Subject: a panda robot for our family sessions

Hello,

We run play sessions for families in museums, shopping centres and at fairs. Our own workshop builds and repairs the equipment that we take there. We now want a humanoid robot in a panda costume, on wheels, that plays rock-paper-scissors with children and copies their arm movements. We plan to build 50 a year.

It should stand no taller than 1.75 m with its arms down and weigh no more than 65 kg. It has to pass 900 mm doorways, and in our vans its base must fit a floor frame that is 650 mm square inside. It works indoors, on hard floors and short carpet, with ramps up to 1 in 12. We need at least 0.4 m/s, and a stop within 150 mm on the level.

Each arm should reach at least 600 mm from the shoulder and hold a 0.5 kg toy straight out. Our chargers are 24 V. We need three hours on a charge at an average of 200 W.

Children stand within reach, so a moving arm has to give way, and there must be no gaps that trap fingers and no cables in view. A child's tug of 60 N at shoulder height must not tip it, whatever its arms are doing. Our attendant must be able to stop it both at the robot and from a few metres away. The arms must not drop when that happens, and an adult must be able to push a stopped arm aside.

The costume has to come off for washing, and our fitters must be able to change a failed joint with hand tools.

We aim at 20,000 euros a robot for parts and made pieces, and no more than 25,000 euros for tooling in all. How you get there is up to you.

Kind regards,
Head of workshop

The designer's answer:

**What the game and a toy ask of an arm**

Copying a child needs shoulder pitch and roll, upper-arm twist and an elbow. Showing a hand sign also needs forearm twist, a wrist and moving digits. I leave out a sideways wrist bend: a round paw shows the three signs without it, and that saves two drives. With two neck axes and two wheels, this makes twenty driven axes.

The links are 290 and 300 mm and the paw's radius is 78, so the reach is 668 mm. The worst load is the arm held level with its toy. I estimate 2.6 kg for the upper arm, 1.2 for the forearm and 0.4 for the paw:

- Shoulder: 9.81 × (2.6 × 0.15 + 1.2 × 0.41 + 0.4 × 0.59 + 0.5 × 0.68) = 14.3 N m.
- Elbow: 9.81 × (1.2 × 0.12 + 0.4 × 0.30 + 0.5 × 0.39) = 4.5 N m.

**Staying upright inside a 650 mm frame**

A base that balances on two wheels falls when its stop sets the brakes. Three support points also lose. With one castor in front, the tipping line passes about 100 mm from the base's middle, against 228 mm to the side with a castor in each corner. So four castors stand 506 × 456 mm apart, with two driven wheels between them.

Six rigid contacts would leave the driven wheels hanging over a dip. Each therefore sits on a sprung arm with 12 mm of travel up and 14 down, and presses with about 85 N. Stiffer springs would grip better, but they go on pushing as the robot tilts, and help to tip it.

The battery lies low, mostly behind the column, with a 5.5 kg steel bar under the rear edge. The groups add up to about 63.5 kg. On a base 40 mm shorter, with a bar of 1.6 kg, they would make about 58 kg, or 570 N, and the front castors could trail to 190 mm ahead of the column. With the arms down, a forward pull at 1,155 mm would tip that robot at (570 × 190 − 170 × 210) / 1,155 = 63 N. Two loaded arms held ahead would take off another 29 N m, which leaves 38 N. About 5.5 kg more ballast alone would only just close that gap.

So the front castors stand 40 mm further ahead, and the bar has 4 kg more. The longer base itself adds 1 kg, most of it far ahead, which costs 1 N m. With both loaded arms ahead, the robot holds (44 + 400 × 0.04 + 39 × 0.5 − 1) / 1.155 = 68 N.

**Driving and stopping**

The 125 mm hub motors are bought with 3 N m brakes. Together these hold 2 × 3 / 0.0625 = 96 N, which stops 63.5 kg from 0.5 m/s in 83 mm. A 1 in 12 ramp asks 52 N, or 1.6 N m a wheel, of a rated 5.

**Joints that hold without power**

A geared servo of 2.5 N m rated torque can't carry the shoulder. I use hollow modules in two sizes: a frameless motor, a 100:1 strain wave reducer with its own crossed roller bearing, a spring-applied brake and two encoders.

- The large module serves shoulder pitch and roll. Its motor gives 0.42 × 100 = 42 N m before losses; the reducer is rated at 16 N m and peaks at 37.
- The small one serves twist and elbow, at 5.4 and 19 N m. With the elbow bent, the twist carries the elbow's 4.5 N m too.

The large brake holds 30 N m at the output, twice the load, yet slips below the reducer's peak. An adult moves a hanging arm with about 30 / 0.59 = 51 N at the paw, plus the reducer's drag.

Light joints take bought 12 V servos. The toy sits 98 mm from the wrist and asks 0.5 N m of a rated 1. Forearm twist sees about the same with the wrist bent, and has 2.5. The nod needs 2 × 9.81 × 0.067 × sin 25° = 0.6 N m of 2.5. Neck pan and forearm twist each turn on a crossed roller bearing, so their servos pass only torque. Pins and stops end neck pan and both arm twists 4° past their range, before the cables wind up.

The shoulder brackets are 8 mm aluminium 5052. At the bend of the 54 mm wide roll bracket, the peak of 37 N m gives 37,000 / 576 = 64 MPa.

**A round paw that shows scissors**

One servo moves the thumb and one a pair of fingers. Rock is the pair folded and the thumb laid forward, scissors the pair out, paper everything out. The folded fingers fill their slot in the ball, and foam closes the cuff round the wrist. Rubber tips pinch the toy. At a friction of 0.8 they need about 3 N at 100 mm, so 0.3 N m of a rated 0.6.

**Fifty pandas within the tooling sum**

Injection moulds for the large shells would use up the tooling money, and a load-bearing body shell would need accurate moulds too. So an 80 × 80 mm aluminium profile carries the robot, and the body only gives shape.

- Base cover and body formers are vacuum formed ABS. They need draft and must draw off one way, so the body splits into front and back.
- The head is rotationally moulded nylon, seamless, with a 188 mm neck opening.
- Ears, eye patches, paws, neck post and forearm spar are sintered nylon, where shapes are complex and loads light.
- Frame plates and brackets are laser cut; brackets are bent, and their accurate holes drilled afterward.
- Module housings, seats and shafts are turned. Each bearing seat is cut in one chucking with the fit that centres its piece.

Plush and jacket are sewn. Hook-and-loop tape and zips let the body's plush come off.

**Power, stops and cables**

A 24 V, 30 Ah battery holds 720 Wh; 85% of that gives three hours at 200 W. All drives peaking together would draw 69 A, so the drive rail runs through two 80 A relays in series. A button on the back at 950 mm and a radio handset each open both. All ten brakes then close, while the computer stays on.

At all times, a shoulder halts at 10 N m above its gravity load, and an elbow or upper-arm twist at 5. That is 17 N at the paw, but 34 N at the elbow for the shoulder. Forearm twist and wrist halt at 1.5 N m above theirs, or 15 N at the toy's 98 mm.

A 5 mm cable carries power and CAN through the 10 mm bore of each shoulder module and on to the elbow; thinner ones go on to the paw. Slack behind each module takes up the joint's turn. Rubber grommets line the outlets.

**Building and mending it**

Modules are built and tested first. Then come the chassis with its equipment, deck and column, and the base cover lowered over the column. Shoulder frame, neck, body formers, head, arms and clothes follow. Six M3 screws hold a module's flange and six its output, and its cable has to be threaded out. For the battery, the jacket, the plush and the body formers come off, four screws come out from below, and the cover lifts up the column. That is slow, so charging is through a socket at the back.

**The customer's list, point by point**

The servos' brakes, the paw's lips, the costume's tape and the larger battery asked for below aren't in the model that follows; all hold up its release.

- Height: met, 1,569 mm at the crown.
- Floor frame: met, about 606 × 630 mm.
- Doorways: met with the arms held ahead, about 730 mm. Hanging arms must stand out past the belly and make it about 890 mm, so it drives through slowly, with its arms ahead and empty.
- Mass: about 63.5 kg by estimate, and about 0.8 kg more for the cables; to be weighed.
- Reach: met, 668 mm.
- Toy: the joints hold it within rated torque, the shoulder with only 11% in hand. The digits close with 0.15 N m, which grips about half the weight, so the pinch rises to 0.3 N m once both have met the toy. Even that only balances the weight, so it must rise further within the rated 0.6; to be tested.
- Speed and stop: 0.5 m/s is met by calculation. The stop isn't shown yet: 83 mm on the level needs a tyre friction of 0.56, and leaves 0.13 s for radio, relays and brakes to act. Both must be measured, and the speed lowered if they fall short. Downhill on the ramp it takes about 180 mm.
- Ramp: met by calculation. The climb needs a friction of 52 / 170 = 0.31. Loaded arms ahead leave 78 N m against tipping, and the slope takes 29. A full brake stop asks 96 N × 0.55 m = 53 N m, which already include the slope. The shorter base with the lighter bar would leave only 44, so such a stop would lift the rear castors, and downhill it could tip the robot.
- Tug of 60 N: met by calculation ahead and backward. Pulled forward with both arms ahead and loaded, it holds 68 N. Pulled backward over its rear castors, with both loaded arms 60° back, it would keep only (570 × 0.23 − 170 × 0.21 − 25) / 1.155 = 61 N, which the ballast doesn't raise, so the drives swing the arms back by 30° at most. Even with the forearms bent back, the arms then take 17 N m instead of 25, and it keeps 68 N. Sideways, with one loaded arm out and the other forearm across, it keeps (453 × 0.205 − 19) / 1.155 = 64 N, too close on estimated masses, so these must be weighed first. On the ramp, a tug downhill is a miss: it keeps 42 N facing down with loaded arms ahead, about 57 facing up with its arms down, and 55 standing across. So the drives must lower the arms facing down and hold them ahead, empty, facing up, and it must never turn across a ramp. Pull tests from all sides must confirm it all.
- Three hours at 200 W, 24 V: the voltage is met. The time isn't, for certain: 612 Wh against 600 leaves nothing for ageing, so it needs a larger battery, sized from its aged capacity. Its added mass must also fit in the 0.7 kg left below 65, or be saved elsewhere.
- Finger gaps: missed at the paw, where each finger leaves an 11 mm slot open when it is out, and the thumb part of its 43 mm wide opening; soft lips must close both. Other gaps, giving way and driving on short carpet: to be tested. A child behind it is out of sight, so the torque limits from shoulder to wrist and the paws' speed limit are always on.
- Stops, held arms, pushing an arm aside: met by layout from shoulder to elbow; the push is to be tested. Missed beyond the elbow: the servos have no brakes, so after a stop the head and wrists may sag, and a toy may fall. The forearm-twist, wrist and digit servos need brakes that hold without power but slip by hand; their size, and what their mass takes from the shoulder's 11% and from the 0.7 kg left below 65, must be worked out.
- Hidden cables: met except at the paw; missed there, as the slot for the wrist can show a thin one. A thin, soft lip on each half of the paw's shell must close that slot, and part only where the spar passes. Its thickness, and what its drag takes from the wrist's servo, need a trial.
- Washing: not met yet. The body's plush has tape and zips, but the sleeves, to which the jacket over it is sewn, and the forearm covers are still glued to their foam; tape must replace that glue.
- Joint changes: met by layout. Besides keys they take a contact extractor, because the cables pass the hollow joints only without their plug housings.
- Cost and tooling: not costed; quotes must settle both before release. Two module sizes, bought servos, stock profile and shells from simple low-pressure tools serve them.

Two weak spots remain. A 5 mm sill asks about 180 N of a standing start on 50 mm castors, more than the tyres grip, so a ramp strip 60 mm deep, for 1 in 12, goes with each robot. And sleeves and collar ruck up toward the ends of travel.

design.py (build123d, millimetres) builds the pieces and their assembly, and ends with product, the parts list, where each made piece names the folder of its shop programs. Its other words: bodies: what moves as one, the first standing still; joins: how the copies of a body hold; joints: a tree, each at 0 in the pose drawn; stops: copies that meet at the end of a range; couples: gears, screws, belts and cables; rolls: how it runs on the floor; springs: their two ends; cables: drawn only; order: each copy with the way it comes from, and how far; show: about six seconds of the product at work; along: threaded on before the wire is fixed; slings: cloth or cord fast to two bodies; bends: pressed aside as the other moves; yearly: how many are made in a year; spec: the ratings, loads, sizes and flows of such a product; drives: what moves each axis; tools: tool points with their payload. Part 1 of 5:

FILE: design.py
"""A panda-costumed humanoid on a wheeled base. It faces -x; its left side is -y."""

import functools
import math
from bisect import bisect
from collections import defaultdict
from contextlib import contextmanager
from itertools import accumulate

from build123d import *


def sind(angle):
    return math.sin(math.radians(angle))


def cosd(angle):
    return math.cos(math.radians(angle))


def ring_of(count, pcd, start=0):
    """Points evenly spaced on a bolt circle."""
    return [(pcd / 2 * cosd(start + 360 * k / count), pcd / 2 * sind(start + 360 * k / count)) for k in range(count)]


def corners(x, y):
    """The four points at plus and minus x and y."""
    return [(i * x, j * y) for i in (1, -1) for j in (1, -1)]


def shifted(at, spots):
    return [(at[0] + x, at[1] + y) for x, y in spots]


# ---------------------------------------------------------------- axes
SHOULDER_Z, SHOULDER_Y = 1155, 250
UPPER_ARM, FOREARM = 290, 300
NECK_X, NOD_Z, HEAD_Z = -45, 1345, 1412
HEAD_PAN = 13
RIGHT, LEFT = 1, -1
ARM_POSE = {  # from the arm hanging straight down
    RIGHT: dict(pitch=65, roll=6, twist=24, elbow=33, turn=-34, flex=0, thumb=102, fingers=0),
    LEFT: dict(pitch=-3, roll=11, twist=0, elbow=0, turn=0, flex=0, thumb=44, fingers=0),
}
ARM_RANGE = dict(pitch=(-30, 150), roll=(0, 90), twist=(-135, 135), elbow=(-15, 135), turn=(-105, 105),
                 flex=(-90, 40), thumb=(44, 110), fingers=(0, 100))
PAN_RANGE, NOD_RANGE = (-60, 60), (-25, 25)

# ---------------------------------------------------------------- body and costume
# Rows: height, half depth, half width, fullness (2 is an ellipse). The back is as the front
BODY = [(140, 104, 172, 3.0), (300, 136, 192, 2.8), (450, 172, 206, 2.6), (570, 202, 213, 2.5), (700, 214, 208, 2.5),
        (850, 203, 184, 2.6), (960, 184, 163, 2.7), (1055, 162, 153, 2.8), (1100, 150, 161, 2.7), (1155, 134, 175, 2.6),
        (1205, 114, 171, 2.5), (1238, 96, 150, 2.4), (1264, 80, 102, 2.2), (1273, 70, 72, 2.0)]
BODY_FOOT, CHEST_Z, BODY_TOP = 158, 1050, 1262
CROTCH_Z, CROTCH_DEPTH, CROTCH_WIDTH = 520, 24, 48
FORMER_WALL, FORMER_GAP, FORMER_LEAN = 2.5, 8, 0.03
PLUSH, CLOTH, EASE = 3, 1, 0.2
PLUSH_LIFT = FORMER_WALL + EASE
BIB_LIFT = PLUSH_LIFT + PLUSH + EASE
LEG_PLUSH_TOP = 640
BIB_FOOT, BIB_BACK, BIB_TILT = 612, -4, 12
ARMHOLE_Y = 162

# The jacket is a lined blouson with dropped shoulders: a back, two fronts, two sleeves, a hood and a hem band.
# Each panel is sewn to its lining and turned. It is a spline surface on a net of points, in rows from the hem to the neck,
# and ends at the side and shoulder seams, in the plane x = 0. Its drape is pressed in on a thin board
BOARD = 1
HEM_FOOT, HEM_BAND, HEM_T, HEM_HALF, HEM_R, HEM_TURN, HEM_TAIL = 610, 56, 2, 229, 185, 40, (180, 84)
JACKET_BACK = [  # from the middle to the right side
    [(226, 0, 640), (229, 94, 640), (180, 178, 640), (96, 230, 640), (-16, 226, 640)],
    [(228, 0, 758), (225, 94, 758), (178, 175, 758), (97, 221, 759), (-18, 222, 760)],
    [(215, 0, 894), (209, 81, 894), (164, 151, 895), (92, 185, 887), (-17, 193, 880)],
    [(188, 0, 1000), (186, 74, 1000), (148, 139, 1001), (81, 167, 1002), (-28, 164, 1005)],
    [(172, 0, 1074), (168, 61, 1074), (150, 118, 1069), (111, 156, 1063), (48, 176, 1053)],
    [(158, 0, 1121), (154, 63, 1122), (142, 121, 1120), (112, 163, 1112), (101, 217, 1102)],
    [(145, 0, 1161), (144, 88, 1162), (124, 156, 1159), (108, 267, 1160), (90, 318, 1153)],
    [(135, 0, 1189), (134, 113, 1191), (102, 210, 1186), (76, 329, 1172), (-17, 352, 1149)],
    [(124, 0, 1219), (117, 105, 1224), (94, 195, 1222), (59, 297, 1239), (-23, 320, 1225)],
    [(112, 0, 1246), (105, 77, 1249), (87, 152, 1250), (52, 224, 1257), (-15, 246, 1259)],
    [(101, 0, 1268), (94, 45, 1269), (75, 84, 1272), (37, 112, 1276), (-18, 119, 1277)],
]
JACKET_FRONT = {
    LEFT: [  # from the open edge to the side
        [(-201, -135, 640), (-173, -179, 640), (-118, -216, 640), (-59, -229, 640), (19, -226, 640)],
        [(-198, -133, 757), (-167, -181, 758), (-118, -206, 759), (-59, -224, 759), (16, -220, 758)],
        [(-175, -121, 895), (-149, -172, 894), (-104, -181, 890), (-52, -185, 886), (21, -196, 887)],
        [(-160, -113, 988), (-136, -162, 987), (-95, -180, 983), (-46, -192, 980), (17, -155, 971)],
        [(-148, -107, 1056), (-136, -146, 1050), (-113, -173, 1039), (-102, -199, 1023), (-47, -223, 1004)],
        [(-140, -103, 1110), (-131, -151, 1106), (-113, -192, 1094), (-103, -228, 1080), (-91, -280, 1061)],
        [(-134, -99, 1156), (-124, -158, 1159), (-111, -210, 1153), (-100, -261, 1142), (-83, -295, 1122)],
        [(-121, -118, 1198), (-113, -175, 1198), (-103, -234, 1193), (-92, -284, 1182), (-66, -313, 1162)],
        [(-79, -138, 1247), (-80, -186, 1247), (-62, -245, 1239), (-48, -312, 1210), (-32, -332, 1160)],
        [(-34, -123, 1278), (-33, -179, 1268), (-22, -248, 1260), (-12, -322, 1224), (1, -344, 1164)],
        [(22, -118, 1276), (22, -178, 1267), (22, -247, 1254), (22, -318, 1219), (20, -333, 1157)],
    ],
    RIGHT: [
        [(x, HEM_HALF - EASE - CLOTH - BOARD / 2, z) for x, z in ((-219, 725), (-166, 699), (-108, 670), (-49, 642), (18, 639))],
        [(-258, 220, 833), (-194, 218, 816), (-122, 222, 789), (-58, 223, 767), (18, 221, 760)],
        [(-246, 182, 924), (-187, 170, 915), (-119, 181, 897), (-57, 191, 884), (16, 191, 881)],
        [(-239, 176, 987), (-179, 166, 1006), (-112, 165, 1015), (-50, 165, 1010), (40, 167, 994)],
        [(-240, 173, 1038), (-204, 166, 1065), (-170, 161, 1093), (-135, 160, 1112), (-108, 164, 1117)],
        [(-204, 189, 1082), (-182, 167, 1109), (-160, 163, 1122), (-140, 151, 1138), (-127, 135, 1148)],
        [(-159, 234, 1164), (-151, 200, 1162), (-139, 178, 1168), (-127, 153, 1176), (-117, 125, 1187)],
        [(-121, 308, 1208), (-116, 259, 1209), (-112, 207, 1209), (-108, 166, 1212), (-101, 119, 1220)],
        [(-42, 345, 1164), (-58, 313, 1235), (-72, 246, 1257), (-81, 187, 1264), (-83, 121, 1268)],
        [(21, 337, 1162), (20, 322, 1219), (19, 246, 1256), (19, 179, 1267), (18, 118, 1278)],
    ],
}
LINING_WIDTH, LINING_TOP = (0.3, 0), 0.45  # the share of the right front that it leaves bare at the hem and at its top, and of its height
JACKET_HOLE = 50  # for the stop button
PATCH, PATCH_AT = 82, (-118, -170, 980)
BADGES = [(78, (-102, -196, 1205)), (54, (-116, -196, 1138)), (58, (-132, -146, 1088)), (44, (-104, -172, 1050))]  # diameter, place
SHOULDER_BADGE = (54, (-141, 210, 1172))
DRAWSTRING = [(-72, -184, 1255), (-74, -230, 1238), (-98, -246, 1198), (-111, -236, 1150), (-110, -231, 1090), (-108, -226, 1025)]
HOOD = [  # half the roll that it lies in, from the nape: its middle, half its breadth, and half its height
    (147, 0, 1238, 23, 48), (141, 80, 1256, 23, 38), (95, 141, 1283, 24, 17), (17, 153, 1290, 24, 12),
    (-42, 161, 1281, 20, 10), (-86, 174, 1262, 11, 5), (-109, 181, 1223, 3, 2),
]
HOOD_END = -82
KERCHIEF = [  # from the nape round the neck and back: its upper edge, its bulge and its lower edge
    [(90, -2, 1297), (90, -2, 1285), (90, -2, 1273)],
    [(62, -3, 1303), (63, -4, 1286), (62, -3, 1270)],
    [(41, -44, 1309), (54, -57, 1288), (51, -53, 1269)],
    [(-32, -97, 1309), (-30, -115, 1290), (-30, -102, 1271)],
    [(-89, -88, 1309), (-91, -112, 1281), (-77, -125, 1259)],
    [(-114, -68, 1309), (-130, -101, 1261), (-123, -133, 1210)],
    [(-127, -48, 1309), (-150, -71, 1244), (-150, -85, 1141)],
    [(-135, -32, 1309), (-158, -48, 1252), (-150, -52, 1177)],
    [(-142, 9, 1309), (-166, 13, 1268), (-120, 13, 1201)],
    [(-112, 77, 1309), (-135, 87, 1283), (-103, 76, 1246)],
    [(-28, 99, 1309), (-25, 119, 1289), (-30, 113, 1278)],
    [(41, 44, 1309), (54, 57, 1288), (53, 52, 1266)],
    [(62, 3, 1303), (63, 4, 1286), (62, 3, 1270)],
    [(90, 2, 1297), (90, 2, 1285), (90, 2, 1273)],
]
KERCHIEF_END, KERCHIEF_FOLD, KERCHIEF_FOLDS = 76, 6, 3

# Sleeve rows: height over the shoulder's centre, half depth, and half width away from the body and toward it
SLEEVE = [(-360, 92, 88, 88), (-305, 95, 91, 91), (-268, 97, 94, 94), (-215, 95, 108, 86), (-150, 91, 104, 82), (-100, 88, 95, 86),
          (-58, 88, 90, 112), (0, 88, 83, 160), (42, 76, 68, 165), (68, 54, 44, 168), (83, 26, 18, 170)]
SLEEVE_T, SLEEVE_LEAN, SLEEVE_ARMHOLE, SLEEVE_CUFF, SLEEVE_TOP, CUFF_SLANT = 1.5, 11, 79, -289, 68, 16
SLEEVE_FOLD, SLEEVE_HOLLOW, SLEEVE_RING_R = 6, 24, 86.6
FOREARM_SKIN = [(-266, 74), (-246, 88), (-205, 94), (-130, 95), (-70, 88), (-25, 81.5), (0, 81)]
FOREARM_CUFF, FOREARM_TOP, FOREARM_CROOK = -258, 44, 20

# ---------------------------------------------------------------- head
HEAD_R, HEAD_TOP = 160, 157
HEAD_OUTLINE = [(168, 30), (155, 30), (144, 30), (116, 20), (130, 20), (150, 25)]  # from the crown down: each arc's radius and sweep
HEAD_CHIN, HEAD_EDGE, HEAD_OPENING, HEAD_WALL = -100, 8, 188, 2.5
EAR_R, EAR_T, EAR_X, EAR_RISE, EAR_OUT = 57, 22, -20, 43, 144
EYE_TURN, EYE_DIP, EYE_LEAN, EYE_W, EYE_H, EYE_T = 31, 15, 25, 82, 104, 2
LENS_TURN, LENS_DIP, BEZEL_D, WINDOW_D, LENS_HOLE = 28, 19, 42, 34, 20
EYE_SEAT, WINDOW_RISE, WINDOW_T, WINDOW_GLUE = 2.5, 10, 1.5, 0.1
BAR_Z, BAR_H = -41, 11

# ---------------------------------------------------------------- base cover
BASE_X, BASE_L, BASE_W, BASE_R, BASE_WAIST = 0, 620, 600, 85, 22  # the front is hollowed between its corners
SHELL_FOOT, SHELL_LEVEL, SHELL_TOP, SHELL_EDGE, SHELL_WALL, SHELL_DRAFT = 22, 76, 148, 24, 3, 3  # the outline holds at SHELL_LEVEL
SCANNER_X, POCKET_R, POCKET_DEPTH, POCKET_SLOPE, POCKET_ROUND, POCKET_EDGE = -170, 54, 9, 35, 14, 10
FRONT_SLOT, CORNER_SLOT, SLOT_R, SLOT_Z, CORNER_SLOT_TURN, SENSOR_BACK = (90, 16), (18, 52), 3, (100, 78), 66, 2

# ---------------------------------------------------------------- paw
PAW_R, PAW_WALL, PAW_RIM, PAW_RIM_W = 78, 2, 1.5, 4

# Angles in the paw count from straight ahead toward the thumb; places are (ahead, toward the thumb)
THUMB_AT, THUMB_FOLD, THUMB_L, THUMB_T, THUMB_ROOT = (-5, 58), -48, 122, 8, (33, 43)
THUMB_TAPER, THUMB_CORE = (11, 4), 3  # the blade's depth where the rubber begins, and at its point
FINGER_AT, FINGER_BACK, FINGER_DEEP, FINGER_TIP, FINGER_T = (38, -48), 73, 13, 30, 10
THUMB_SOFT, SOFT_END, CORE_T = 40, 20, 5  # rubber covers the end of each digit; beyond the nylon core it is solid
DIGIT_HUB, PALM_T, PALM_CHEEK, STALK_D = 9, 5, 4, 22
FORK_PLAY, HORN_SEAT, LEAD_IN = 0.2, 1.5, 1  # of the sintered forks
GRIP_AT = (92, 34)  # where thumb and fingers pinch
PAW_POSTS, PAW_PEGS, PAW_POST_Y, PEG = [(-55, 9), (-55, -9)], [(-3, 17), (-3, -17)], 32, 4  # the screws lie inside the cuff
PAW_OPENING, PAW_OPENING_TURN = [(37, 21.5), (-23, 21.5), (-47, 8)], 70  # half the thumb's opening: round the ball, and across it
PAW_SLOTS = [(-66, 31, 15.4, 26.6), (128, 280, -1, 12.5)]  # for a finger and for the wrist: angles, and across

# ---------------------------------------------------------------- joint modules
# z runs toward the output, from the reducer's back. Rated and peak torques are those of the flat reducers.
# A brake holds twice the joint's load, and slips under the reducer's peak: an adult can push a stopped arm aside.
LARGE = dict(name="Large", size=17, flange=82, pcd=74, pilot=62, output=54, output_pcd=44, wave=43, stack=14, brake=0.3,
             motor_nm=0.42, rated=16, peak=37, speed=110, grams=(250, 130, 40, 112, 49))
SMALL = dict(name="Small", size=14, flange=72, pcd=64, pilot=52, output=45, output_pcd=36, wave=35, stack=8, brake=0.15,
             motor_nm=0.25, rated=5.4, peak=19, speed=150, grams=(200, 100, 30, 83, 33))
RATIO = 100
RING_T, RING_SCREW_Z, PILOT_TOP, OUTPUT_Z, OUTPUT_SPIGOT, CAVITY_TOP = 12, 7, 19, 24, 20, 13
SEAT_T, SEAT_BACK, SEAT_LIP, SEAT_LIP_D, HOUSING_FLANGE, HOUSING_LIP_D = 5, -10.5, 1.5, 29, 5, 23
HOUSING_D, STATOR_D, STATOR_BORE, ROTOR_BORE, SLEEVE_BORE, WINDING = 56, 50, 35, 26, 18, 4
SHAFT_BORE, SHAFT_FLANGE, WAVE_FACE, WAVE_PCD, WAVE_BORE, WAVE_SPIGOT = 13, 28, 5, 22.5, 18, 2.5
BRAKE_D, BRAKE_T, BRAKE_BORE, BRAKE_PCD, BRAKE_THREAD = 48, 14, 19, 41, 6
TUBE_D, TUBE_BORE, TUBE_OUT = 12, 10, 2
SHAFT_SEAL, TUBE_SEAL = (SHAFT_FLANGE, 35, 4), (TUBE_D, 16, 3)  # lip seals of the G series: shaft, bore and width
ENCODER_BORE, ENCODER_SEAT, ENCODER_FACE, MAGNET_D, DISC_D, DISC_TRACK = 16, (-0.5, -4.5), -7.4, 34, 28, 23  # from the housing's back
BOARD_D, BOARD_HOLE, BOARD_T, BOARD_PCD, BOARD_GAP, COVER_DEPTH, COVER_HOLE = 51, 15, 1.6, 42, 10, 15, 18
LEAD_HOLES, LEAD_D, LEAD_NOTCH = [(-18, -10.5), (-18, 10.5)], 5.5, 4  # for the motor's leads, and for the brake's
PLUG_RADIUS, PLUG_TURN, PLUG_PITCH, PLUG_H, PLUG_OUT = 17, 60, 3, 8.5, 7  # Micro-Fit 3.0: the socket's height, and how far the plug stands out of it
BUS_D, BEND = 5, 3.2  # the arm's cable; the radius of a cable's bends, in diameters
FIT = 0.04  # play of a pilot or a bonded seat
TIGHT = 0.02  # interference of an outer ring in its aluminium seat, N7
TUBE_FIT = 0.05  # play of a bonded seat on the drawn cable tube
CUT_FIT, GROMMET_TIGHT = 0.4, 0.4  # play in a laser-cut opening; oversize of rubber in its hole
GROMMETS = {  # hole, bore, flange, length
    "Lead grommet": (LEAD_D, 3.6, 7, 7.5), "Forearm grommet": (12, 7, 15, 5), "Joint grommet": (OUTPUT_SPIGOT, 9, 24, 2.8), "Tray grommet": (30, 24, 34, 2.8),
}
BEARINGS = {"6803": (17, 26, 5, 19.9), "6804": (20, 32, 7, 23.8)}  # ISO 15
BALL_R, BALL_TRACK = 1, 0.3  # a ball's radius, and the depth of its groove
FRONT_BEARING = SEAT_BACK + BEARINGS["6804"][2]

# ---------------------------------------------------------------- bus servos
SERVOS = {
    "Large": dict(length=59, width=34, height=44, horn=26, pcd=18, screw=2.5, count=4, side=(22, 36), side_screw=3,
                  rated=2.5, peak=10, speed=180, grams=165),
    "Medium": dict(length=46, width=28, height=34, horn=20, pcd=14, screw=2.5, count=2, side=(17, 27), side_screw=3,
                   rated=1, peak=3, speed=180, grams=82),
    "Small": dict(length=40, width=20, height=26, horn=16, pcd=11, screw=2, count=2, side=(10, 24), side_screw=2,
                  rated=0.6, peak=1.8, speed=240, grams=50),
}
HORN_T = 3
SERVO_FACE_HOLES = [(18, 13), (18, -13), (36, 13), (36, -13)]
ROLLER_D, ROLLER_OD, ROLLER_B, ROLLER_PITCH, ROLLER_ROLLER = 25, 41, 8, 32.7, 3  # crossed roller bearing of a swivel
SWIVEL_PLATE, SWIVEL_HOLE, SWIVEL_D, SWIVEL_H, SWIVEL_PCD, SWIVEL_NIP = 6, 34, 58, 11, 50, 0.1
CLAMP_D, CLAMP_T, CLAMP_SCREWS, CLAMP_THREAD, PIN_HOLE = 31, 2.5, ring_of(4, 17), 9, 4.6
HUB_D, HUB_TOP, HUB_HOLES, HUB_RECESS = 44, 20, corners(9, 16), (24, 3)
POST_FLANGE, POST_ROOT, POST_INLET = 6, 30, 20

# ---------------------------------------------------------------- end stops of neck pan, arm twist and forearm twist
OVERRUN = 4  # degrees past each end of the range
END_PIN_D, END_PIN_L, END_PIN_OUT, END_PIN_LEAD = 4, 16, 8, 0.63  # hardened dowel pin, ISO 8734
SWIVEL_PIN, TWIST_PIN = (0, SWIVEL_PCD / 2), (-SMALL["pcd"] / 2, 0)
POST_RIM, POST_RIM_PLAY = 5, 0.5  # the rim reaches down round the hub, and passes over the housing's screws
TWIST_STOP_T, TWIST_STOP_SCREWS = 8, ring_of(6, SMALL["pcd"], -30)[:2]

# ---------------------------------------------------------------- arms
PITCH_FACE = ARMHOLE_Y + 4
ROLL_SEAT, TWIST_FACE, ELBOW_SEAT, ELBOW_DROP, TURN_PLATE, FOREARM_INLET = 42, 65, 45, 58, 118, 52
ARM_TUBE_D, ARM_TUBE_BORE, ARM_TUBE_PCD, ARM_TUBE_END = 60, 42, 50, 8
ARM_TUBE_TOP = TWIST_FACE + OUTPUT_Z + SEAT_T + HOUSING_FLANGE
ARM_TUBE_L = UPPER_ARM - ELBOW_DROP - ARM_TUBE_TOP
HUB_FACE = TURN_PLATE + SWIVEL_PLATE + HUB_TOP
PAD_T, ARM_PAD_R, ARM_PAD_Z, FOREARM_PAD_Z = 25, 56, -132, -200
CUFF_T, CUFF_R, CUFF_Z = 12, (66, 86), -252
ELBOW_GUARD_R, ELBOW_GUARD_WALL, ELBOW_GUARD_Z, ELBOW_GUARD_OPEN = 79.5, 2, (-140, 25), -32
ELBOW_GUARD_SCREWS, ELBOW_GUARD_SEAT, ELBOW_GUARD_THREAD = (70, 100), 4, 10

# ---------------------------------------------------------------- frame
CHASSIS_Z, CHASSIS_T, CHASSIS_EDGE, DECK_Z, DECK_T = 70, 5, 0.4, 131, 8
FLOOR_Z = CHASSIS_Z + CHASSIS_T
DECK_POSTS, DECK_POST_D = corners(75, 110), 20
COLUMN, COLUMN_CORES, SLOT_Y, SLOT_LIP = 80, corners(20, 20), 20, 4.5  # 80 x 80 profile, slot 8
CHEEK_W, CHEEK_H, CHEEK_T, CHEEK_SCREW_X, BEAM_T = 90, 94, 8, 34, 10
DOWEL_D, DOWEL_L, DOWEL_X, DOWEL_IN, DOWEL_HOLE = 4, 16, 20, 11, 4.1
CHEEK_Y = PITCH_FACE - OUTPUT_Z - SEAT_T - HOUSING_FLANGE
COLUMN_TOP = SHOULDER_Z - CHEEK_H / 2 - BEAM_T
NECK_Z = SHOULDER_Z + CHEEK_H / 2 + SWIVEL_PLATE
RIB_Z, RIB_T = (330, CHEST_Z), 6
OUTRIGGER_Z, OUTRIGGER_T, OUTRIGGER_ROOT, OUTRIGGER_TIP, OUTRIGGER_FLAT = 700, 4, 70, 44, 20
OUTRIGGER_Y = (-20, 6, 32)  # the free edge of its outer flange, its web, and the free edge of its foot
OUTRIGGER_FOOT, OUTRIGGER_SCREWS = [(22, SLOT_Y), (-22, SLOT_Y)], [(13, -8), (-13, -8)]
STOP_Z, STOP_HOLE = 950, 22.5  # the stop button is on the back, at the height of a hand
TRAY_Z, TRAY_W, TRAY_H, TRAY_SHELF, TRAY_T = 770, 170, 230, 96, 3
TRAY_SCREWS = [(x, y) for x in (10, 205) for y in (SLOT_Y, -SLOT_Y)]
COMPUTER, COMPUTER_X, COMPUTER_HOLES = (110, 130, 50), 85, corners(45, 72)
STRIP_X, STRIP_HOLES, TRAY_INLETS = 175, [(0, 60), (0, -60)], [(205, 57), (205, -57)]
CABLE_WAY, CABLE_WAY_Y, COMB_W = (100, 48), 82, 20
RISER_Y = CABLE_WAY_Y + (CABLE_WAY[1] - COMB_W) / 2
RISERS = dict(wheel_bus=(-40, 3), scanner=(-30, 3), front_sensor=(-20, 3), stop=(-10, 4), computer=(0, 5), servos=(15, 4.2), arms=(35, 5))  # x, diameter
PAIRS, PAIR_PITCH = ("servos", "arms"), 7  # these are two single cores each
FAN, FAN_T, FAN_HOLES = 80, 25, corners(35.75, 35.75)

# ---------------------------------------------------------------- slot nut for slot 8
NUT_THREAD = 5  # thread diameter
NUT_L = 22  # length along the groove
NUT_W = 13.5  # width under the lips
NUT_B = 6.4  # thickness under the lips
NUT_EDGE = 4  # height of the upright sides, above the bevels
NUT_NECK = 7.8  # width of the rib that stands in the opening
NUT_RIB = 1.2  # height of that rib
NUT_END = 8  # from the thread's axis to the near end
NUT_BALL = 3.5  # diameter of the sprung ball
NUT_OUT = 1.3  # the ball stands out, pressed in by the groove's floor

# ---------------------------------------------------------------- bush and shoulder screw (ISO 7379) of the wheel arms
BUSH_BORE = 10  # shaft diameter
BUSH_OD = 12  # housing bore
BUSH_L = 12  # length in all, flange included
BUSH_FLANGE = 18  # flange diameter
BUSH_WALL = 1.0  # wall and flange thickness
BUSH_CH = 0.6  # length of the 20 degree lead-in outside
PIVOT_D = 10  # shoulder diameter, h8
PIVOT_L = 16  # shoulder length, +0.25 / 0
PIVOT_M = 8  # thread, major diameter
PIVOT_PITCH = 1.25  # thread pitch
PIVOT_B = 13  # thread length below the shoulder, neck included
PIVOT_NECK = 6.25  # neck diameter between thread and shoulder
PIVOT_NECKW = 2.8  # neck length, without thread
PIVOT_RELIEF = 2  # grinding relief under the head, where the shoulder doesn't guide
PIVOT_HEAD = 16  # head diameter
PIVOT_K = 7  # head height
PIVOT_HEX = 5  # hexagon socket, across flats
PIVOT_SOCKET = 4.2  # socket depth

# ---------------------------------------------------------------- stop button, for a 22 mm hole of IEC 60947-5-1
STOP_D = 22  # threaded body in the hole
STOP_COLLAR = 29.5  # collar diameter
STOP_COLLAR_H = 11  # collar height
STOP_HEAD = 40  # mushroom head diameter
STOP_HEAD_H = 19  # head height
STOP_RISE = 39  # head's top above the panel, without a key
STOP_TRAVEL = 5  # travel to the latch
STOP_KEY_D = 0  # lock barrel in the head, 0 for twist release
STOP_PANEL = 2  # panel thickness that it is drawn for
STOP_MAX_PANEL = 5  # thickest panel
STOP_NUT = 29  # fixing ring diameter
STOP_NUT_H = 6  # fixing ring height
STOP_DEEP = 47  # depth behind the panel's front, without solder tabs
STOP_BLOCK_W = 10  # width of one contact block
STOP_BLOCK_L = 38  # length of the contact blocks
STOP_BLOCKS = 2  # contact blocks side by side
STOP_SCREW = 5.5  # head of a terminal screw, turned from behind (0: solder tabs)
STOP_TERM_W = 0  # solder tab's width (0: screw terminals)
STOP_TERM_T = 0  # solder tab's thickness
STOP_TERM_L = 0  # solder tab's length

# ---------------------------------------------------------------- running gear and base equipment
WHEEL_D, WHEEL_W, WHEEL_ARM_Y, WHEEL_ARM_T, AXLE_D, AXLE_FLATS, AXLE_L, AXLE_X = 125, 42, 221, 10, 12, 10, 27, 20
HUB_MOTOR = dict(rated=5, peak=12, speed=460, brake=3)  # 0.5 m/s; the two spring brakes stop it in 83 mm, and hold it on 1 in 7
WHEEL_ARM_L, WHEEL_ARM_H, PIVOT_Z = 150, 28, 50  # a low pivot, so that driving doesn't jack the chassis up
PIVOT_AT, PIVOT_BLOCK, PIVOT_SCREWS = (-WHEEL_ARM_L, PIVOT_Z - WHEEL_D / 2), (40, 24, 30), [(13, 0), (-13, 0)]  # from the axle
PIVOT_PLAY = 0.3
PIVOT_SEAT = PIVOT_L - BUSH_L - PIVOT_PLAY
# Long, soft springs: each wheel presses with about 85 N, and still with 65 N at full droop. The castors carry the other 73%, and keep it upright
SPRING_X, SPRING_D, SPRING_WIRE, SPRING_COILS, SPRING_FREE = -80, 28, 3, 9, 83
SPRING_SEAT_D, SPRING_SEAT_T, SPRING_SEAT_H, SPRING_SEAT_THREAD = 30, 3, 8, 11
WHEEL_ARM_TOP = PIVOT_Z + WHEEL_ARM_H / 2
SPRING_FITTED = DECK_Z - WHEEL_ARM_TOP - 2 * SPRING_SEAT_T
WHEEL_TRAVEL = (-5.4, 4.6)  # 14 down and 12 up at the tyre
TAIL_THROAT, TAIL_PRONG, BUMP_STOP, BUMP_STOP_X = 26, 10, (18, 12, 3), 47  # the arm's forked tail straddles the chassis
WHEEL_WELLS = [(-102, 36, 208), (-102, 68, 233), (-25, 25, 176)]  # from the axle: front and rear edge, and the inner edge
CASTORS, CASTOR_HOLES, CASTOR_D, CASTOR_TRAIL = [(BASE_X + x, y) for x, y in corners(253, 228)], corners(24, 24), 50, 23
BATTERY, BATTERY_X = (280, 180, 52), 115  # behind the column, against the weight of the arms
BALLAST, BALLAST_X, BALLAST_SCREWS, BALLAST_THREAD = (52, 320, 45), 278, [(14, 110), (14, -110)], 13  # under the chassis' rear edge
BALLAST_STEP = (2, 5)  # ahead of this place its top lies lower, by so much
STRAP_X, STRAP_W, STRAP_T, STRAP_FOOT, STRAP_PAD, STRAP_PAD_L = (45, 215), 25, 1.5, 22, 2, 40
STRAP_H, STRAP_HALF = BATTERY[2] + 0.7 * STRAP_PAD, BATTERY[1] / 2 + 0.7 * STRAP_PAD  # the foam pads are squeezed by 30%
BASE_UNITS = {  # size and place; each lies with its feet along x
    "Wheel driver": ((75, 100, 32), (222, 159)), "Converter": ((74, 74, 32), (110, 158)), "Stop receiver": ((44, 50, 22), (135, -218)),
}
POWER_BOARD, POWER_BOARD_AT = (200, 64), (175, -154)
POWER_BOARD_HOLES = corners(95, 27) + [(7, 27), (7, -27)]
POWER_PLUGS = dict(
    battery=(-82, 8, 6), charger=(-76, -20, 12), switch=(-42, -25, 12), stop=(-27, -26, 8), computer=(-8, -24, 9), receiver=(26, -26, 8),
    lamp=(46, -26, 8), arms=(79, 20, 11), wheels=(88, 2, 17), converter=(82, -14, 11))
BRANCH_FUSES = dict(arms=(57, 21), wheels=(57, 3), converter=(57, -13))
POWER_BOARD_PEGS = {2.4: list(BRANCH_FUSES.values()), 3: shifted(POWER_PLUGS["wheels"], [(3.2, 6.2), (3.2, -6.2)])}  # of the fuse holders and of a socket
SCANNER_D, SCANNER_FOOT, SCANNER_TOP, SCANNER_HOLES = 46, 115, 160, ring_of(3, 62, 0)
FRONT_SENSOR_SCREWS, CORNER_SENSOR_SCREWS = [(35, -32), (-35, -32)], [(6, -34), (-6, -34)]
COVER_POSTS, COVER_POST_D, COVER_POST_THREAD = [(BASE_X + x, y) for x, y in corners(185, 257)], 20, 14
LID_PROPS = [(x, side * y) for x, y in ((-215, 95), (-215, 182), (-108, 152), (160, 108), (265, 108), (200, 212)) for side in (1, -1)]  # it may be stood on
BUFFER_D, BUFFER_H, BUFFER_STUD = 30, 10, 8
LID_OPENING = (140, 220)
LAMP_AT, SWITCH_AT, SOCKET_AT = (-109, -255), (60, 102), (-60, 102)
BATTERY_STOP, BLOCK_SCREW = (18, 30, 16), 11

# ---------------------------------------------------------------- inside the head
SKULL_Z, SKULL_T, SKULL_R, YOKE_T, YOKE_FOOT, SKULL_INLET = -4, 3, 91, 3, 22, 76
HOLDER_W, HOLDER_BACK, LENS_SLOT, CAMERA_HOLES = 42, -30, 17, [(14, 14), (-14, -14)]
TONGUE, TONGUE_END, TONGUE_SCREW, REAR_BLOCK_TURN = (16, 10), 74, 82, 30  # width and height of the four tongues that lie on the skull plate
SPEAKER, SPEAKER_X, SPEAKER_HOLES = 52, -36, corners(21.5, 21.5)
MICROPHONES, AUDIO_X, AUDIO_HOLES, CAMERA_WAY = [(0, 78), (0, -78)], 36, [(0, 30), (0, -30)], (-32, 64)
AUDIO_UNIT, TERMINAL_STRIP = (40, 50, 12), (22, 108, 18)
PANEL_PARTS = {  # barrel, head, rise, depth, and the nut across flats
    "Status lamp": (12, 14, 5, 24, 15), "Main switch": (19, 17, 3, 36, 23), "Charging socket": (16, 15, 8, 22, 19),
}

# ---------------------------------------------------------------- threads and openings
DECK_POST_THREADS = [(6, 16), (6, 16)]  # size and depth, at the foot and at the top
COLUMN_THREAD, CHEEK_THREAD, PIVOT_THREAD = 22, 12, 13
LID_OPENING_R, LID_PLAY = 20, 0.5

LOW = (Align.CENTER, Align.CENTER, Align.MIN)
HIGH = (Align.CENTER, Align.CENTER, Align.MAX)
FAR = 1500
CUT = Mode.SUBTRACT
PITCH = {2: 0.4, 2.5: 0.45, 3: 0.5, 4: 0.7, 5: 0.8, 6: 1, 8: 1.25, 12: 1.75}
TAP_DRILL = {2: 1.6, 2.5: 2.05, 3: 2.5, 4: 3.3, 5: 4.2, 6: 5, 8: 6.8}
CLEAR = {2: 2.4, 2.5: 2.9, 3: 3.4, 4: 4.5, 5: 5.5, 6: 6.6, 8: 9}
PILOT = 2.3  # for a 2.9 tapping screw


def block(x, y, z):
    """A box between the limits given on each axis."""
    return Solid.make_box(x[1] - x[0], y[1] - y[0], z[1] - z[0], Plane((x[0], y[0], z[0])))


def rod(d, start, way, length):
    return Solid.make_cylinder(d / 2, length, Plane(start, z_dir=way))


def frame(origin, z, x):
    return Plane(origin, x_dir=x, z_dir=z).location


def chamfered(section):
    """(radius, z) corners of a turned section given as (diameter, z) or (diameter, z, chamfer)."""
    points, out = [(c[0] / 2, c[1]) for c in section], []
    for k, (p, corner) in enumerate(zip(points, section)):
        ends = (points[k - 1], points[(k + 1) % len(points)]) if len(corner) > 2 else ()
        out += [tuple(a + (b - a) * corner[2] / math.dist(p, q) for a, b in zip(p, q)) for q in ends] or [p]
    return out


def spun(section):
    """A solid of revolution about z."""
    return Solid.revolve(Face(Wire.make_polygon([(r, 0, z) for r, z in chamfered(section)])), 360, Axis.Z)


def drilled(d, spots, start, end):
    """Plain holes along z."""
    return [rod(d, (x, y, min(start, end)), (0, 0, 1), abs(end - start)) for x, y in spots]


def tapped(d, start, way, depth):
    """A blind thread, with the tap drill three pitches deeper."""
    core, floor = TAP_DRILL[d], -depth - 3 * PITCH[d]
    hole = spun([(0, 0), (d, 0), (d, -depth), (core, -depth), (core, floor), (0, floor - 0.3 * core)])
    return Plane(start, z_dir=-Vector(way)).location * hole


def sunk(d, spots, face, way, depth):
    """Holes along z for ISO 10642 screws, whose heads lie in the face."""
    head, hole = 2.24 * d + 0.1, CLEAR[d]
    section = [(0, face), (head, face), (hole, face + way * (head - hole) / 2), (hole, face + way * depth), (0, face + way * depth)]
    return [Pos(x, y) * spun(section) for x, y in spots]


def blend(value, start, end):
    """0 at start, 1 at end, and smooth between."""
    t = min(max((value - start) / (end - start), 0), 1)
    return t * t * (3 - 2 * t)


def between(rows, share):
    """The row at that share of the way along a curve which passes through all rows and never overshoots them."""
    steps = [math.dist(a[:3], b[:3]) for a, b in zip(rows, rows[1:])]
    rates = [[(v - u) / h for u, v in zip(a, b)] for a, b, h in zip(rows, rows[1:], steps)]
    inner = ([2 * p * q / (p + q) if p * q > 0 else 0 for p, q in zip(a, b)] for a, b in zip(rates, rates[1:]))
    slopes, run = [rates[0], *inner, rates[-1]], [0, *accumulate(steps)]
    k = min(max(bisect(run, share * run[-1]) - 1, 0), len(steps) - 1)
    t, h = (share * run[-1] - run[k]) / steps[k], steps[k]
    return [(1 + 2 * t) * (1 - t) ** 2 * a + t * (1 - t) ** 2 * h * p + t * t * (3 - 2 * t) * b + t * t * (t - 1) * h * q
            for a, b, p, q in zip(rows[k], rows[k + 1], slopes[k], slopes[k + 1])]


def girth(row, angle):
    """The point of a section at an angle from +x."""
    z, depth, width, full = row
    k = (abs(cosd(angle)) ** full + abs(sind(angle)) ** full) ** (-1 / full)
    return Vector(depth * k * cosd(angle), width * k * sind(angle), z)


def lifted(surface, row_at, share, angle, lift):
    """The point that lies off the surface by lift, along its normal."""
    row = row_at(share)
    across = surface(row, angle + 1) - surface(row, angle - 1)
    along = surface(row_at(share + 0.003), angle) - surface(row_at(share - 0.003), angle)
    return surface(row, angle) + across.cross(along).normalized() * lift


def hoop(points):
    return Edge.make_spline(points, periodic=True, parameters=list(range(len(points) + 1)))


def skin(surface, rows, lift, wall, span, rings, spots, seam=0):
    """A wall on the surface through the rows, lifted off it all round; span is the share of the rows that it covers.
    With no wall: the solid form inside it."""
    row_at = functools.cache(lambda share: between(rows, share))
    shares = [span[0] + (span[1] - span[0]) * i / (rings - 1) for i in range(rings)]
    angles = [seam + 360 * k / spots for k in range(spots)]
    sides = [[hoop([lifted(surface, row_at, s, a, off) for a in angles]) for s in shares] for off in sorted({lift, lift + wall})]
    faces = [Shell.make_loft([Wire([edge]) for edge in side]).face() for side in sides]
    for end in (0, -1):
        inner = sides[1][end] if wall else hoop([(9 * cosd(a), 9 * sind(a), row_at(shares[end])[0]) for a in angles])
        faces += [Face.make_surface_from_curves(sides[0][end], inner)] + ([] if wall else [Face(Wire([inner]))])
    return Solid(Shell(faces)).fix()


# ================================================================ formers and costume
def body_surface(row, angle):
    """The inside of the formers: two legs, a belly and shoulders. Each half leans in from the side seam, for draft."""
    p = girth(row, angle)
    crotch = CROTCH_DEPTH * blend(p.Z, CROTCH_Z, CROTCH_Z - 220) * math.exp(-((p.Y / CROTCH_WIDTH) ** 2))
    return Vector(p.X - math.copysign(crotch, p.X), p.Y * (1 - FORMER_LEAN * abs(p.X) / row[2]), p.Z)


def legs(lift, wall=0):
    return skin(body_surface, BODY, lift, wall, (0, 0.77), 27, 48)


def chest(lift, wall=0):
    return skin(body_surface, BODY, lift, wall, (0.7, 1), 20, 40)


def belly(lift, wall=0):
    return skin(body_surface, BODY, lift, wall, (0.28, 0.89), 26, 40).moved(BIB_PLACE.inverse())


def forearm_skin(lift, wall=0):
    """The forearm, with a ball at the elbow that turns in the sleeve."""
    row_at = lambda share: between(FOREARM_SKIN, share)
    round_section = lambda row, angle: Vector(row[1] * cosd(angle), row[1] * sind(angle), row[0])
    with BuildPart() as solid:
        with BuildSketch(Plane.XZ):
            for off, mode in [(lift + wall, Mode.ADD)] + [(lift, CUT)] * bool(wall):
                ball = FOREARM_SKIN[-1][1] + off
                points = [(p.X, p.Z) for p in (lifted(round_section, row_at, k / 16, 0, off) for k in range(16))]
                with BuildLine():
                    Spline(*points, (ball, 0))
                    RadiusArc((ball, 0), (0, ball), -ball)
                    Polyline((0, ball), (0, points[0][1]), points[0])
                make_face(mode=mode)
        revolve(axis=Axis.Z)
    return solid.part


BIB_PLACE = Pos(BIB_BACK, 0, BIB_FOOT) * Rot(0, -BIB_TILT, 0)
ALL, FRONT = (-FAR, FAR), (-FAR, -EASE / 2)
PANELS = {  # the form, its lift and thickness, the side that the panel lies on, and its edges in x, y and z
    "leg former": (legs, 0, FORMER_WALL, "-X", ((-FAR, -FORMER_GAP), ALL, (BODY_FOOT, CHEST_Z - 0.15))),
    "chest former": (chest, 0, FORMER_WALL, "-X", ((-FAR, -FORMER_GAP), (3 - ARMHOLE_Y, ARMHOLE_Y - 3), (CHEST_Z + 0.15, BODY_TOP))),
    "leg plush": (legs, PLUSH_LIFT, PLUSH, "-X", (FRONT, ALL, (BODY_FOOT - 4, LEG_PLUSH_TOP))),
    "chest plush": (chest, PLUSH_LIFT, PLUSH, "-X", (FRONT, (1 - ARMHOLE_Y, ARMHOLE_Y - 1), (CHEST_Z, BODY_TOP + 3))),
    "belly plush": (belly, BIB_LIFT, PLUSH, "-X", ((-FAR, 0), ALL, (0, FAR))),
    "forearm front": (forearm_skin, 0, PLUSH, "-X", (FRONT, ALL, (FOREARM_CUFF, FOREARM_CROOK))),
    "forearm back": (forearm_skin, 0, PLUSH, "+X", ((EASE / 2, FAR), ALL, (FOREARM_CUFF, FOREARM_TOP))),
}


def panel(name):
    """A sheet that lies on its form, trimmed to its edges."""
    form, lift, thickness, _, edges = PANELS[name]
    with BuildPart() as sheet:
        add(form(lift, thickness))
        add(block(*edges), mode=Mode.INTERSECT)
    return sheet.part


def make_leg_plush():
    return panel("leg plush")


def make_chest_plush():
    return panel("chest plush")


def make_belly_plush():
    return panel("belly plush")


def make_forearm_front():
    return panel("forearm front")


def make_forearm_back():
    return panel("forearm back")


def make_chest_former():
    return panel("chest former")


def former_depth(z, y):
    """How far the inside of a former lies from the column's axis."""
    row = row_at_height(z)
    return -min((body_surface(row, 180 - k / 10) for k in range(400)), key=lambda p: abs(p.Y - y)).X


def row_at_height(z):
    low, high = 0, 1
    for _ in range(24):
        middle = (low + high) / 2
        low, high = (middle, high) if between(BODY, middle)[0] < z else (low, middle)
    return between(BODY, low)


def facing(surface, row_at, share, angle, lift):
    """A frame on a surface: z looks out, y up."""
    on, off = (lifted(surface, row_at, share, angle, lift + more) for more in (0, 1))
    return frame(on, off - on, Vector(0, 0, 1).cross(off - on))


def on_body(surface, z, angle, lift):
    return facing(surface, lambda metres: row_at_height(metres * 1000), z / 1000, angle, lift)


def stop_place():
    """On the outside of a former."""
    return on_body(body_surface, STOP_Z, 180, FORMER_WALL + 0.05)


def former_screws():
    return [(y, OUTRIGGER_Z + up) for up, y in OUTRIGGER_SCREWS]


def make_leg_former():
    with BuildPart() as former:
        add(panel("leg former"))
        add([rod(CLEAR[4] + 0.5, (-FAR, y, z), (1, 0, 0), FAR) for y, z in former_screws()], mode=CUT)
    return former.part


def make_back_former():
    """The same shell, with a hole for the stop button."""
    with BuildPart() as former:
        add(make_leg_former())
        add(stop_place() * rod(STOP_HOLE, (0, 0, -10), (0, 0, 1), 20), mode=CUT)
    return former.part


def rib(z):
    """Half a bulkhead, bonded into a former; it sits against the column. Its bays are open to the seam, so it draws off the cables."""
    rows = [row_at_height(z + side * RIB_T / 2) for side in (1, -1)]
    rim = [min((body_surface(row, angle) for row in rows), key=lambda p: math.hypot(p.X, p.Y)) for angle in range(90, 271, 5)]
    rim = [(p.X * (1 - 0.1 / math.hypot(p.X, p.Y)), p.Y * (1 - 0.1 / math.hypot(p.X, p.Y))) for p in rim]
    depth, width = -rim[len(rim) // 2][0], rim[0][1]
    with BuildPart() as plate:
        with BuildSketch(Plane.XY.offset(-RIB_T / 2)):
            with BuildLine():
                Spline(*rim)
                Line(rim[-1], rim[0])
            make_face()
            Rectangle(2 * FORMER_GAP, FAR, mode=CUT)
            Rectangle(COLUMN + 2 * CUT_FIT, COLUMN + 2 * CUT_FIT, mode=CUT)
            with Locations((-round((depth + 32) / 2), 0)):
                RectangleRounded(round(depth - 72), 90, 12, mode=CUT)
            with Locations(*[(0, side * round((width + 30) / 2)) for side in (1, -1)]):
                RectangleRounded(148, round(width - 108), 15, mode=CUT)
        extrude(amount=RIB_T)
    return plate.part


def make_leg_rib():
    return rib(RIB_Z[0])


def make_chest_rib():
    return rib(RIB_Z[1])


@functools.cache
def outrigger_length():
    corner = min(former_depth(OUTRIGGER_Z + side * OUTRIGGER_TIP / 2, -OUTRIGGER_Y[0]) for side in (1, -1))
    return math.floor(10 * (corner - COLUMN / 2)) / 10


def tapped_post(d, length, threads):
    with BuildPart() as post:
        Cylinder(d / 2, length, align=LOW)
        add([tapped(size, (0, 0, z), (0, 0, way), depth) for (size, depth), z, way in zip(threads, (0, length), (1, -1))], mode=CUT)
    return post.part


def make_outrigger():
    """A Z of sheet that stands on edge and carries a former. Its foot lies on the column, on z = 0; x is up."""
    t, length, (tip, web, foot) = OUTRIGGER_T, outrigger_length(), OUTRIGGER_Y
    with BuildPart() as outrigger:
        with BuildSketch(Plane.YZ) as section:
            Polygon((web, 0), (foot, 0), (foot, t), (web + t, t), (web + t, length), (tip, length), (tip, length - t), (web, length - t), align=None)
            for radius, spots in ((t, [(web + t, t), (web, length - t)]), (2 * t, [(web, 0), (web + t, length)])):
                fillet([v for v in section.vertices() if any(math.dist((v.X, v.Y), p) < 0.01 for p in spots)], radius)
        extrude(amount=OUTRIGGER_ROOT / 2, both=True)
        with BuildSketch(Plane.XZ):
            edge = [(OUTRIGGER_ROOT / 2, 0), (OUTRIGGER_ROOT / 2, OUTRIGGER_FLAT), (OUTRIGGER_TIP / 2, length - OUTRIGGER_FLAT), (OUTRIGGER_TIP / 2, length)]
            Polygon(*edge, *[(-x, z) for x, z in edge[::-1]], align=None)
        extrude(amount=2 * foot, both=True, mode=Mode.INTERSECT)
        add(drilled(CLEAR[5], OUTRIGGER_FOOT, 0, t) + drilled(4, OUTRIGGER_SCREWS, length - t, length), mode=CUT)
    return outrigger.part


def half_pad(outside, inside, thickness=PAD_T, cable_way=True):
    """Half a foam ring."""
    with BuildPart() as pad:
        with BuildSketch():
            Circle(outside)
            Circle(inside, mode=CUT)
            if cable_way:
                with Locations((0, inside + 14)):
                    Circle(8, mode=CUT)
            Rectangle(FAR, FAR, align=(Align.MIN, Align.CENTER), mode=CUT)
        extrude(amount=thickness)
    return pad.part


def make_arm_pad():
    """It turns freely in the sleeve, and keeps it off the tube."""
    return half_pad(ARM_PAD_R, ARM_TUBE_D / 2 + 0.05)


def make_forearm_pad():
    return half_pad(94, POST_ROOT / 2 + 0.05)


def make_cuff_pad():
    """It closes the cuff round the paw, so that no finger follows the wrist's slot to the spar."""
    return half_pad(CUFF_R[1], CUFF_R[0], CUFF_T, cable_way=False)


def elbow_guard_screws():
    """Down the forearm, and across it. The left arm uses one pair, the right the other."""
    return [(down, side * (FOREARM_BRACKET["rise"] - FOREARM_BRACKET["t"] / 2)) for down in ELBOW_GUARD_SCREWS for side in (1, -1)]


def make_elbow_guard():
    """A smooth shell round the elbow's drive, brackets and cables, on which the forearm's plush turns. It is open at the crook."""
    outside, (foot, top), edge = ELBOW_GUARD_R, ELBOW_GUARD_Z, FOREARM_BRACKET["width"] / 2
    inside = outside - ELBOW_GUARD_WALL
    with BuildPart() as guard:
        Sphere(outside)
        Cylinder(outside, -foot, align=HIGH)
        Sphere(inside, mode=CUT)
        add(spun([(0, 0), (2 * inside, 0), (2 * inside, foot + 3), (2 * inside - 12, foot + 3), (2 * inside - 12, foot), (0, foot)]), mode=CUT)
        add(block((ELBOW_GUARD_OPEN, FAR), ALL, (foot, top)), mode=Mode.INTERSECT)
        for down, y in elbow_guard_screws():
            add(rod(10, (edge, y, -down), (1, 0, 0), outside) & rod(2 * outside - 1, (0, 0, 0), (0, 0, -1), -foot))
            add([rod(d, (x, y, -down), (1, 0, 0), outside) for d, x in ((CLEAR[3], edge), (6.4, edge + ELBOW_GUARD_SEAT))], mode=CUT)
    return guard.part


def make_sleeve_ring():
    """Foam that carries the sleeve. It slides onto the roll bracket from behind."""
    leg = ROLL_BRACKET
    with BuildPart() as ring:
        with BuildSketch():
            Circle(SLEEVE_RING_R)
            Circle(leg["width"] / 2 + 0.05, mode=CUT)
            Rectangle(FAR, leg["width"] + 0.1, align=(Align.MAX, Align.CENTER), mode=CUT)
        extrude(amount=leg["t"])
    return ring.part


# ================================================================ jacket and neckerchief
def pulled(points, share):
    """The point at that share of a cubic B-spline, which starts and ends at the outer points and is pulled toward the others."""
    k = min(max(int(share * (len(points) - 1)), 0), len(points) - 2)
    t = share * (len(points) - 1) - k
    before, after = ([2 * a - b for a, b in zip(*end)] for end in (points[:2], points[:-3:-1]))
    weights = ((1 - t) ** 3, 3 * t ** 3 - 6 * t * t + 4, 3 * (t + t * t - t ** 3) + 1, t ** 3)
    return [sum(w * v for w, v in zip(weights, values)) / 6 for values in zip(*[before, *points, after][k:k + 4])]


def drape(rows):
    """The surface of a net of points, as a function of the shares across, within a row, and along, from row to row."""
    row_at = functools.cache(lambda along: [pulled(column, along) for column in zip(*rows)])
    return lambda across, along: Vector(pulled(row_at(along), across))


def slopes(surface, across, along, step=0.001):
    return [(surface(across + i, along + j) - surface(across - i, along - j)) / (2 * step) for i, j in ((step, 0), (0, step))]


def off(surface, across, along, lift, inset=0):
    """The point lifted off the surface along its normal; the surface's edges are drawn in by inset."""
    if inset:
        u, v = slopes(surface, across, along)
        share = inset / u.cross(v).length
        across, along = across + share * v.length * (1 - 2 * across), along + share * u.length * (1 - 2 * along)
    u, v = slopes(surface, across, along)
    return surface(across, along) + u.cross(v).normalized() * lift


def pad(surface, counts, thickness, inset=0):
    """A solid of even thickness about a surface, lofted through so many points and curves."""
    across, along = ([k / count for k in range(count + 1)] for count in counts)
    sides = [Shell.make_loft([Wire([Edge.make_spline([off(surface, u, v, lift, inset) for u in across], parameters=across)]) for v in along]).face()
             for lift in (thickness / 2, -thickness / 2)]
    rims = [Face.make_surface_from_curves(a, b) for a, b in zip(*(side.edges() for side in sides))]
    return Solid(Shell(sides + rims)).fix()


jacket_back = drape([[(x, -y, z) for x, y, z in row[:0:-1]] + row for row in JACKET_BACK])
jacket_front = {side: drape(rows) for side, rows in JACKET_FRONT.items()}
kerchief_wrap = drape(KERCHIEF)


def front_lining(across, along):
    bare = LINING_WIDTH[0] + (LINING_WIDTH[1] - LINING_WIDTH[0]) * blend(along, 0, 0.7)
    return off(jacket_front[RIGHT], bare + (1 - bare) * across, LINING_TOP * along, BOARD + 2 * CLOTH + EASE)


def kerchief(across, along):
    """It is gathered in folds, which hang deepest in front."""
    depth = KERCHIEF_FOLD * blend(slopes(kerchief_wrap, 0.5, along)[0].length, 20, 110)
    return off(kerchief_wrap, across, along, depth * sind(180 * KERCHIEF_FOLDS * across + 40 * sind(900 * along) * sind(180 * across)) ** 2)


DOUBLED = {  # the surface, its points and curves, and the seam that stays open: the side that the cloth lies on, and x
    "Jacket back": (jacket_back, (32, 40), "+X", EASE / 2),
    "Left front": (jacket_front[LEFT], (16, 40), "-X", -EASE / 2),
    "Right front": (jacket_front[RIGHT], (16, 36), "-X", -EASE / 2),
    "Front lining": (front_lining, (16, 20), "-X", -10),
    "Kerchief": (kerchief, (30, 52), "-X", KERCHIEF_END),
}


@functools.cache
def pressing_board(name):
    return pad(*DOUBLED[name][:2], BOARD, CLOTH)

def doubled(name):
    """Two layers of cloth, which are closed all round but at one seam."""
    surface, counts, side, seam = DOUBLED[name]
    with BuildPart() as cloth:
        add(pad(surface, counts, BOARD + 2 * CLOTH, EASE))
        add(block((seam, FAR) if side == "+X" else (-FAR, seam), ALL, ALL), mode=Mode.INTERSECT)
        add(pressing_board(name), mode=CUT)
    return cloth.part


def stop_hole(more=0):
    return HALF_TURN * stop_place() * rod(JACKET_HOLE + 2 * more, (0, 0, 0), (0, 0, 1), 40)


def make_jacket_back():
    """Cloth and lining are sewn together round the hole for the stop button, too."""
    with BuildPart() as back:
        add(doubled("Jacket back"))
        add(pressing_board("Jacket back") & stop_hole(CLOTH))
        add(stop_hole(), mode=CUT)
    return back.part


def make_left_front():
    return doubled("Left front")


def make_right_front():
    return doubled("Right front")


def make_front_lining():
    """The cream inside of the front that hangs open."""
    return doubled("Front lining")


def make_kerchief():
    """A square, folded on its diagonal and wrapped round the neck. The knot is left out"""
    return doubled("Kerchief")


def hood_roll(lift=0):
    """Ellipses along a curve round the neck."""
    rows, sections = [(x, -y, *rest) for x, y, *rest in HOOD[:0:-1]] + HOOD, []
    for k in range(2 * len(rows) - 1):
        behind, (*middle, breadth, height), ahead = (pulled(rows, k / (2 * len(rows) - 2) + step) for step in (-0.02, 0, 0.02))
        way = Vector(ahead[:3]) - Vector(behind[:3])
        place = frame(middle, way, way.cross(Vector(UP)))
        sections.append(Wire([hoop([point(place, (breadth + lift) * cosd(a), (height + lift) * sind(a), 0) for a in range(90, 450, 30)])]))
    return Solid.make_loft(sections)


def make_hood():
    """Turned down, it lies round the neck in a soft roll, which runs out on the chest."""
    with BuildPart() as roll:
        add(hood_roll(SLEEVE_T))
        add(block((HOOD_END, FAR), ALL, ALL), mode=Mode.INTERSECT)
        add(hood_roll(), mode=CUT)
    return roll.part


def sleeve_surface(row, angle):
    """A baggy right sleeve that leans out from its shoulder: hollow in the armpit, with slanting folds that gather over the cuff."""
    z, depth, outer, inner = row
    loose = blend(z, -60, -130) * blend(z, -320, -250)
    hollow = SLEEVE_HOLLOW * math.exp(-(((angle % 360 - 218) / 42) ** 2)) * blend(z, -70, -120) * blend(z, -275, -185)
    more = SLEEVE_FOLD * loose * sind(3 * angle + 3 * z + 60 * sind(2 * angle)) * blend(sind(angle), -1, -0.2) - hollow
    width = inner + (outer - inner) * blend(sind(angle), -1, 0.3)
    lean = -z * sind(SLEEVE_LEAN) / cosd(SLEEVE_LEAN) * blend(z, 20, -60)
    return Vector((depth + more) * cosd(angle), lean + (width + more) * sind(angle), z)


CUFF_PLACE = Rot(0, CUFF_SLANT, 0)


@functools.cache
def sleeve(lift, wall=0):
    return skin(sleeve_surface, SLEEVE, lift, wall, (0, 1), 36, 48, seam=270).moved(CUFF_PLACE.inverse())


def make_right_sleeve():
    """One tube, with a round head that lies under the jacket's shoulder. The cuff is cut shorter at the crook."""
    with BuildPart() as tube:
        add(sleeve(0, SLEEVE_T))
        add(block(ALL, (-SLEEVE_ARMHOLE, FAR), (SLEEVE_CUFF, SLEEVE_TOP)), mode=Mode.INTERSECT)
    return tube.part


def make_left_sleeve():
    return mirror(make_right_sleeve(), Plane.XZ)


def make_hem_band():
    """One strip of ribbing, from the left front round the back to the right front."""
    centre, (length, rise) = HEM_HALF - HEM_R, HEM_TAIL
    with BuildPart() as band:
        with BuildSketch():
            RectangleRounded(2 * (HEM_HALF + HEM_T), 2 * (HEM_HALF + HEM_T), HEM_R + HEM_T)
            RectangleRounded(2 * HEM_HALF, 2 * HEM_HALF, HEM_R, mode=CUT)
            Polygon((-centre, -centre), (-centre, FAR), (-FAR, FAR), (-centre - FAR * sind(HEM_TURN), -centre - FAR * cosd(HEM_TURN)), align=None, mode=CUT)
        extrude(amount=HEM_BAND)
        with BuildSketch(Plane.XZ.offset(-HEM_HALF)):
            Polygon((-centre, 0), (-centre, HEM_BAND), (-centre - length, rise + HEM_BAND), (-centre - length, rise), align=None)
        extrude(amount=-HEM_T)
    return band.part


def make_patch():
    with BuildPart() as cloth:
        with BuildSketch():
            RectangleRounded(PATCH, PATCH, 4)
        extrude(amount=HEM_T)
    return cloth.part


def on_front(side, near, size, square=False):
    """A frame for a flat thing of that size that lies on the jacket's front, near a point: z looks out, y up."""
    surface, across, along = jacket_front[side], 0.4, 0.55
    for _ in range(20):
        (u, v), miss = slopes(surface, across, along), Vector(near) - surface(across, along)
        across, along = across + 0.7 * miss.dot(u) / u.dot(u), along + 0.7 * miss.dot(v) / v.dot(v)
    out = u.cross(v).normalized()
    plane = Plane(surface(across, along), Vector(UP).cross(out), out)
    under = [plane.to_local_coords(surface(across + i * size / u.length / 30, along + j * size / v.length / 30)) for i in range(-30, 31) for j in range(-30, 31)]
    rise = max(z for x, y, z in under if (max(abs(x), abs(y)) if square else math.hypot(x, y)) < size / 2)
    return plane.offset(rise + BOARD / 2 + CLOTH + EASE / 2).location


def make_badge(d):
    with BuildPart() as badge:
        Cylinder(d / 2, 5, align=LOW)
        fillet(badge.edges().group_by(Axis.Z)[-1], 4)
    return badge.part


# ================================================================ head
def head_point(dip, lift=0):
    """Radius and height of the place on the head's outline that looks down by dip."""
    spot, start = Vector(0, HEAD_TOP + lift), -90
    for radius, sweep in HEAD_OUTLINE:
        end = min(start + sweep, dip)
        spot, start = spot + Vector(cosd(end) - cosd(start), sind(start) - sind(end)) * (radius + lift), end
    return spot


@functools.cache
def head_form(lift=0):
    """A ball with a flattened crown, and a jaw that tucks in to a flat underside."""
    with BuildPart() as form:
        with BuildSketch(Plane.XZ) as outline:
            with BuildLine():
                end, way = (0, HEAD_TOP + lift), (1, 0)
                for radius, sweep in HEAD_OUTLINE:
                    arc = JernArc(end, way, radius + lift, -sweep)
                    end, way = arc @ 1, arc % 1
                Polyline(end, (0, end.Y), (0, HEAD_TOP + lift))
            make_face()
            with Locations((0, HEAD_CHIN - lift)):
                Rectangle(FAR, FAR, align=(Align.CENTER, Align.MAX), mode=CUT)
            fillet(outline.vertices().group_by(Axis.Y)[0].sort_by(Axis.X)[-1], HEAD_EDGE + lift)
        revolve(axis=Axis.Z)
    return form.part
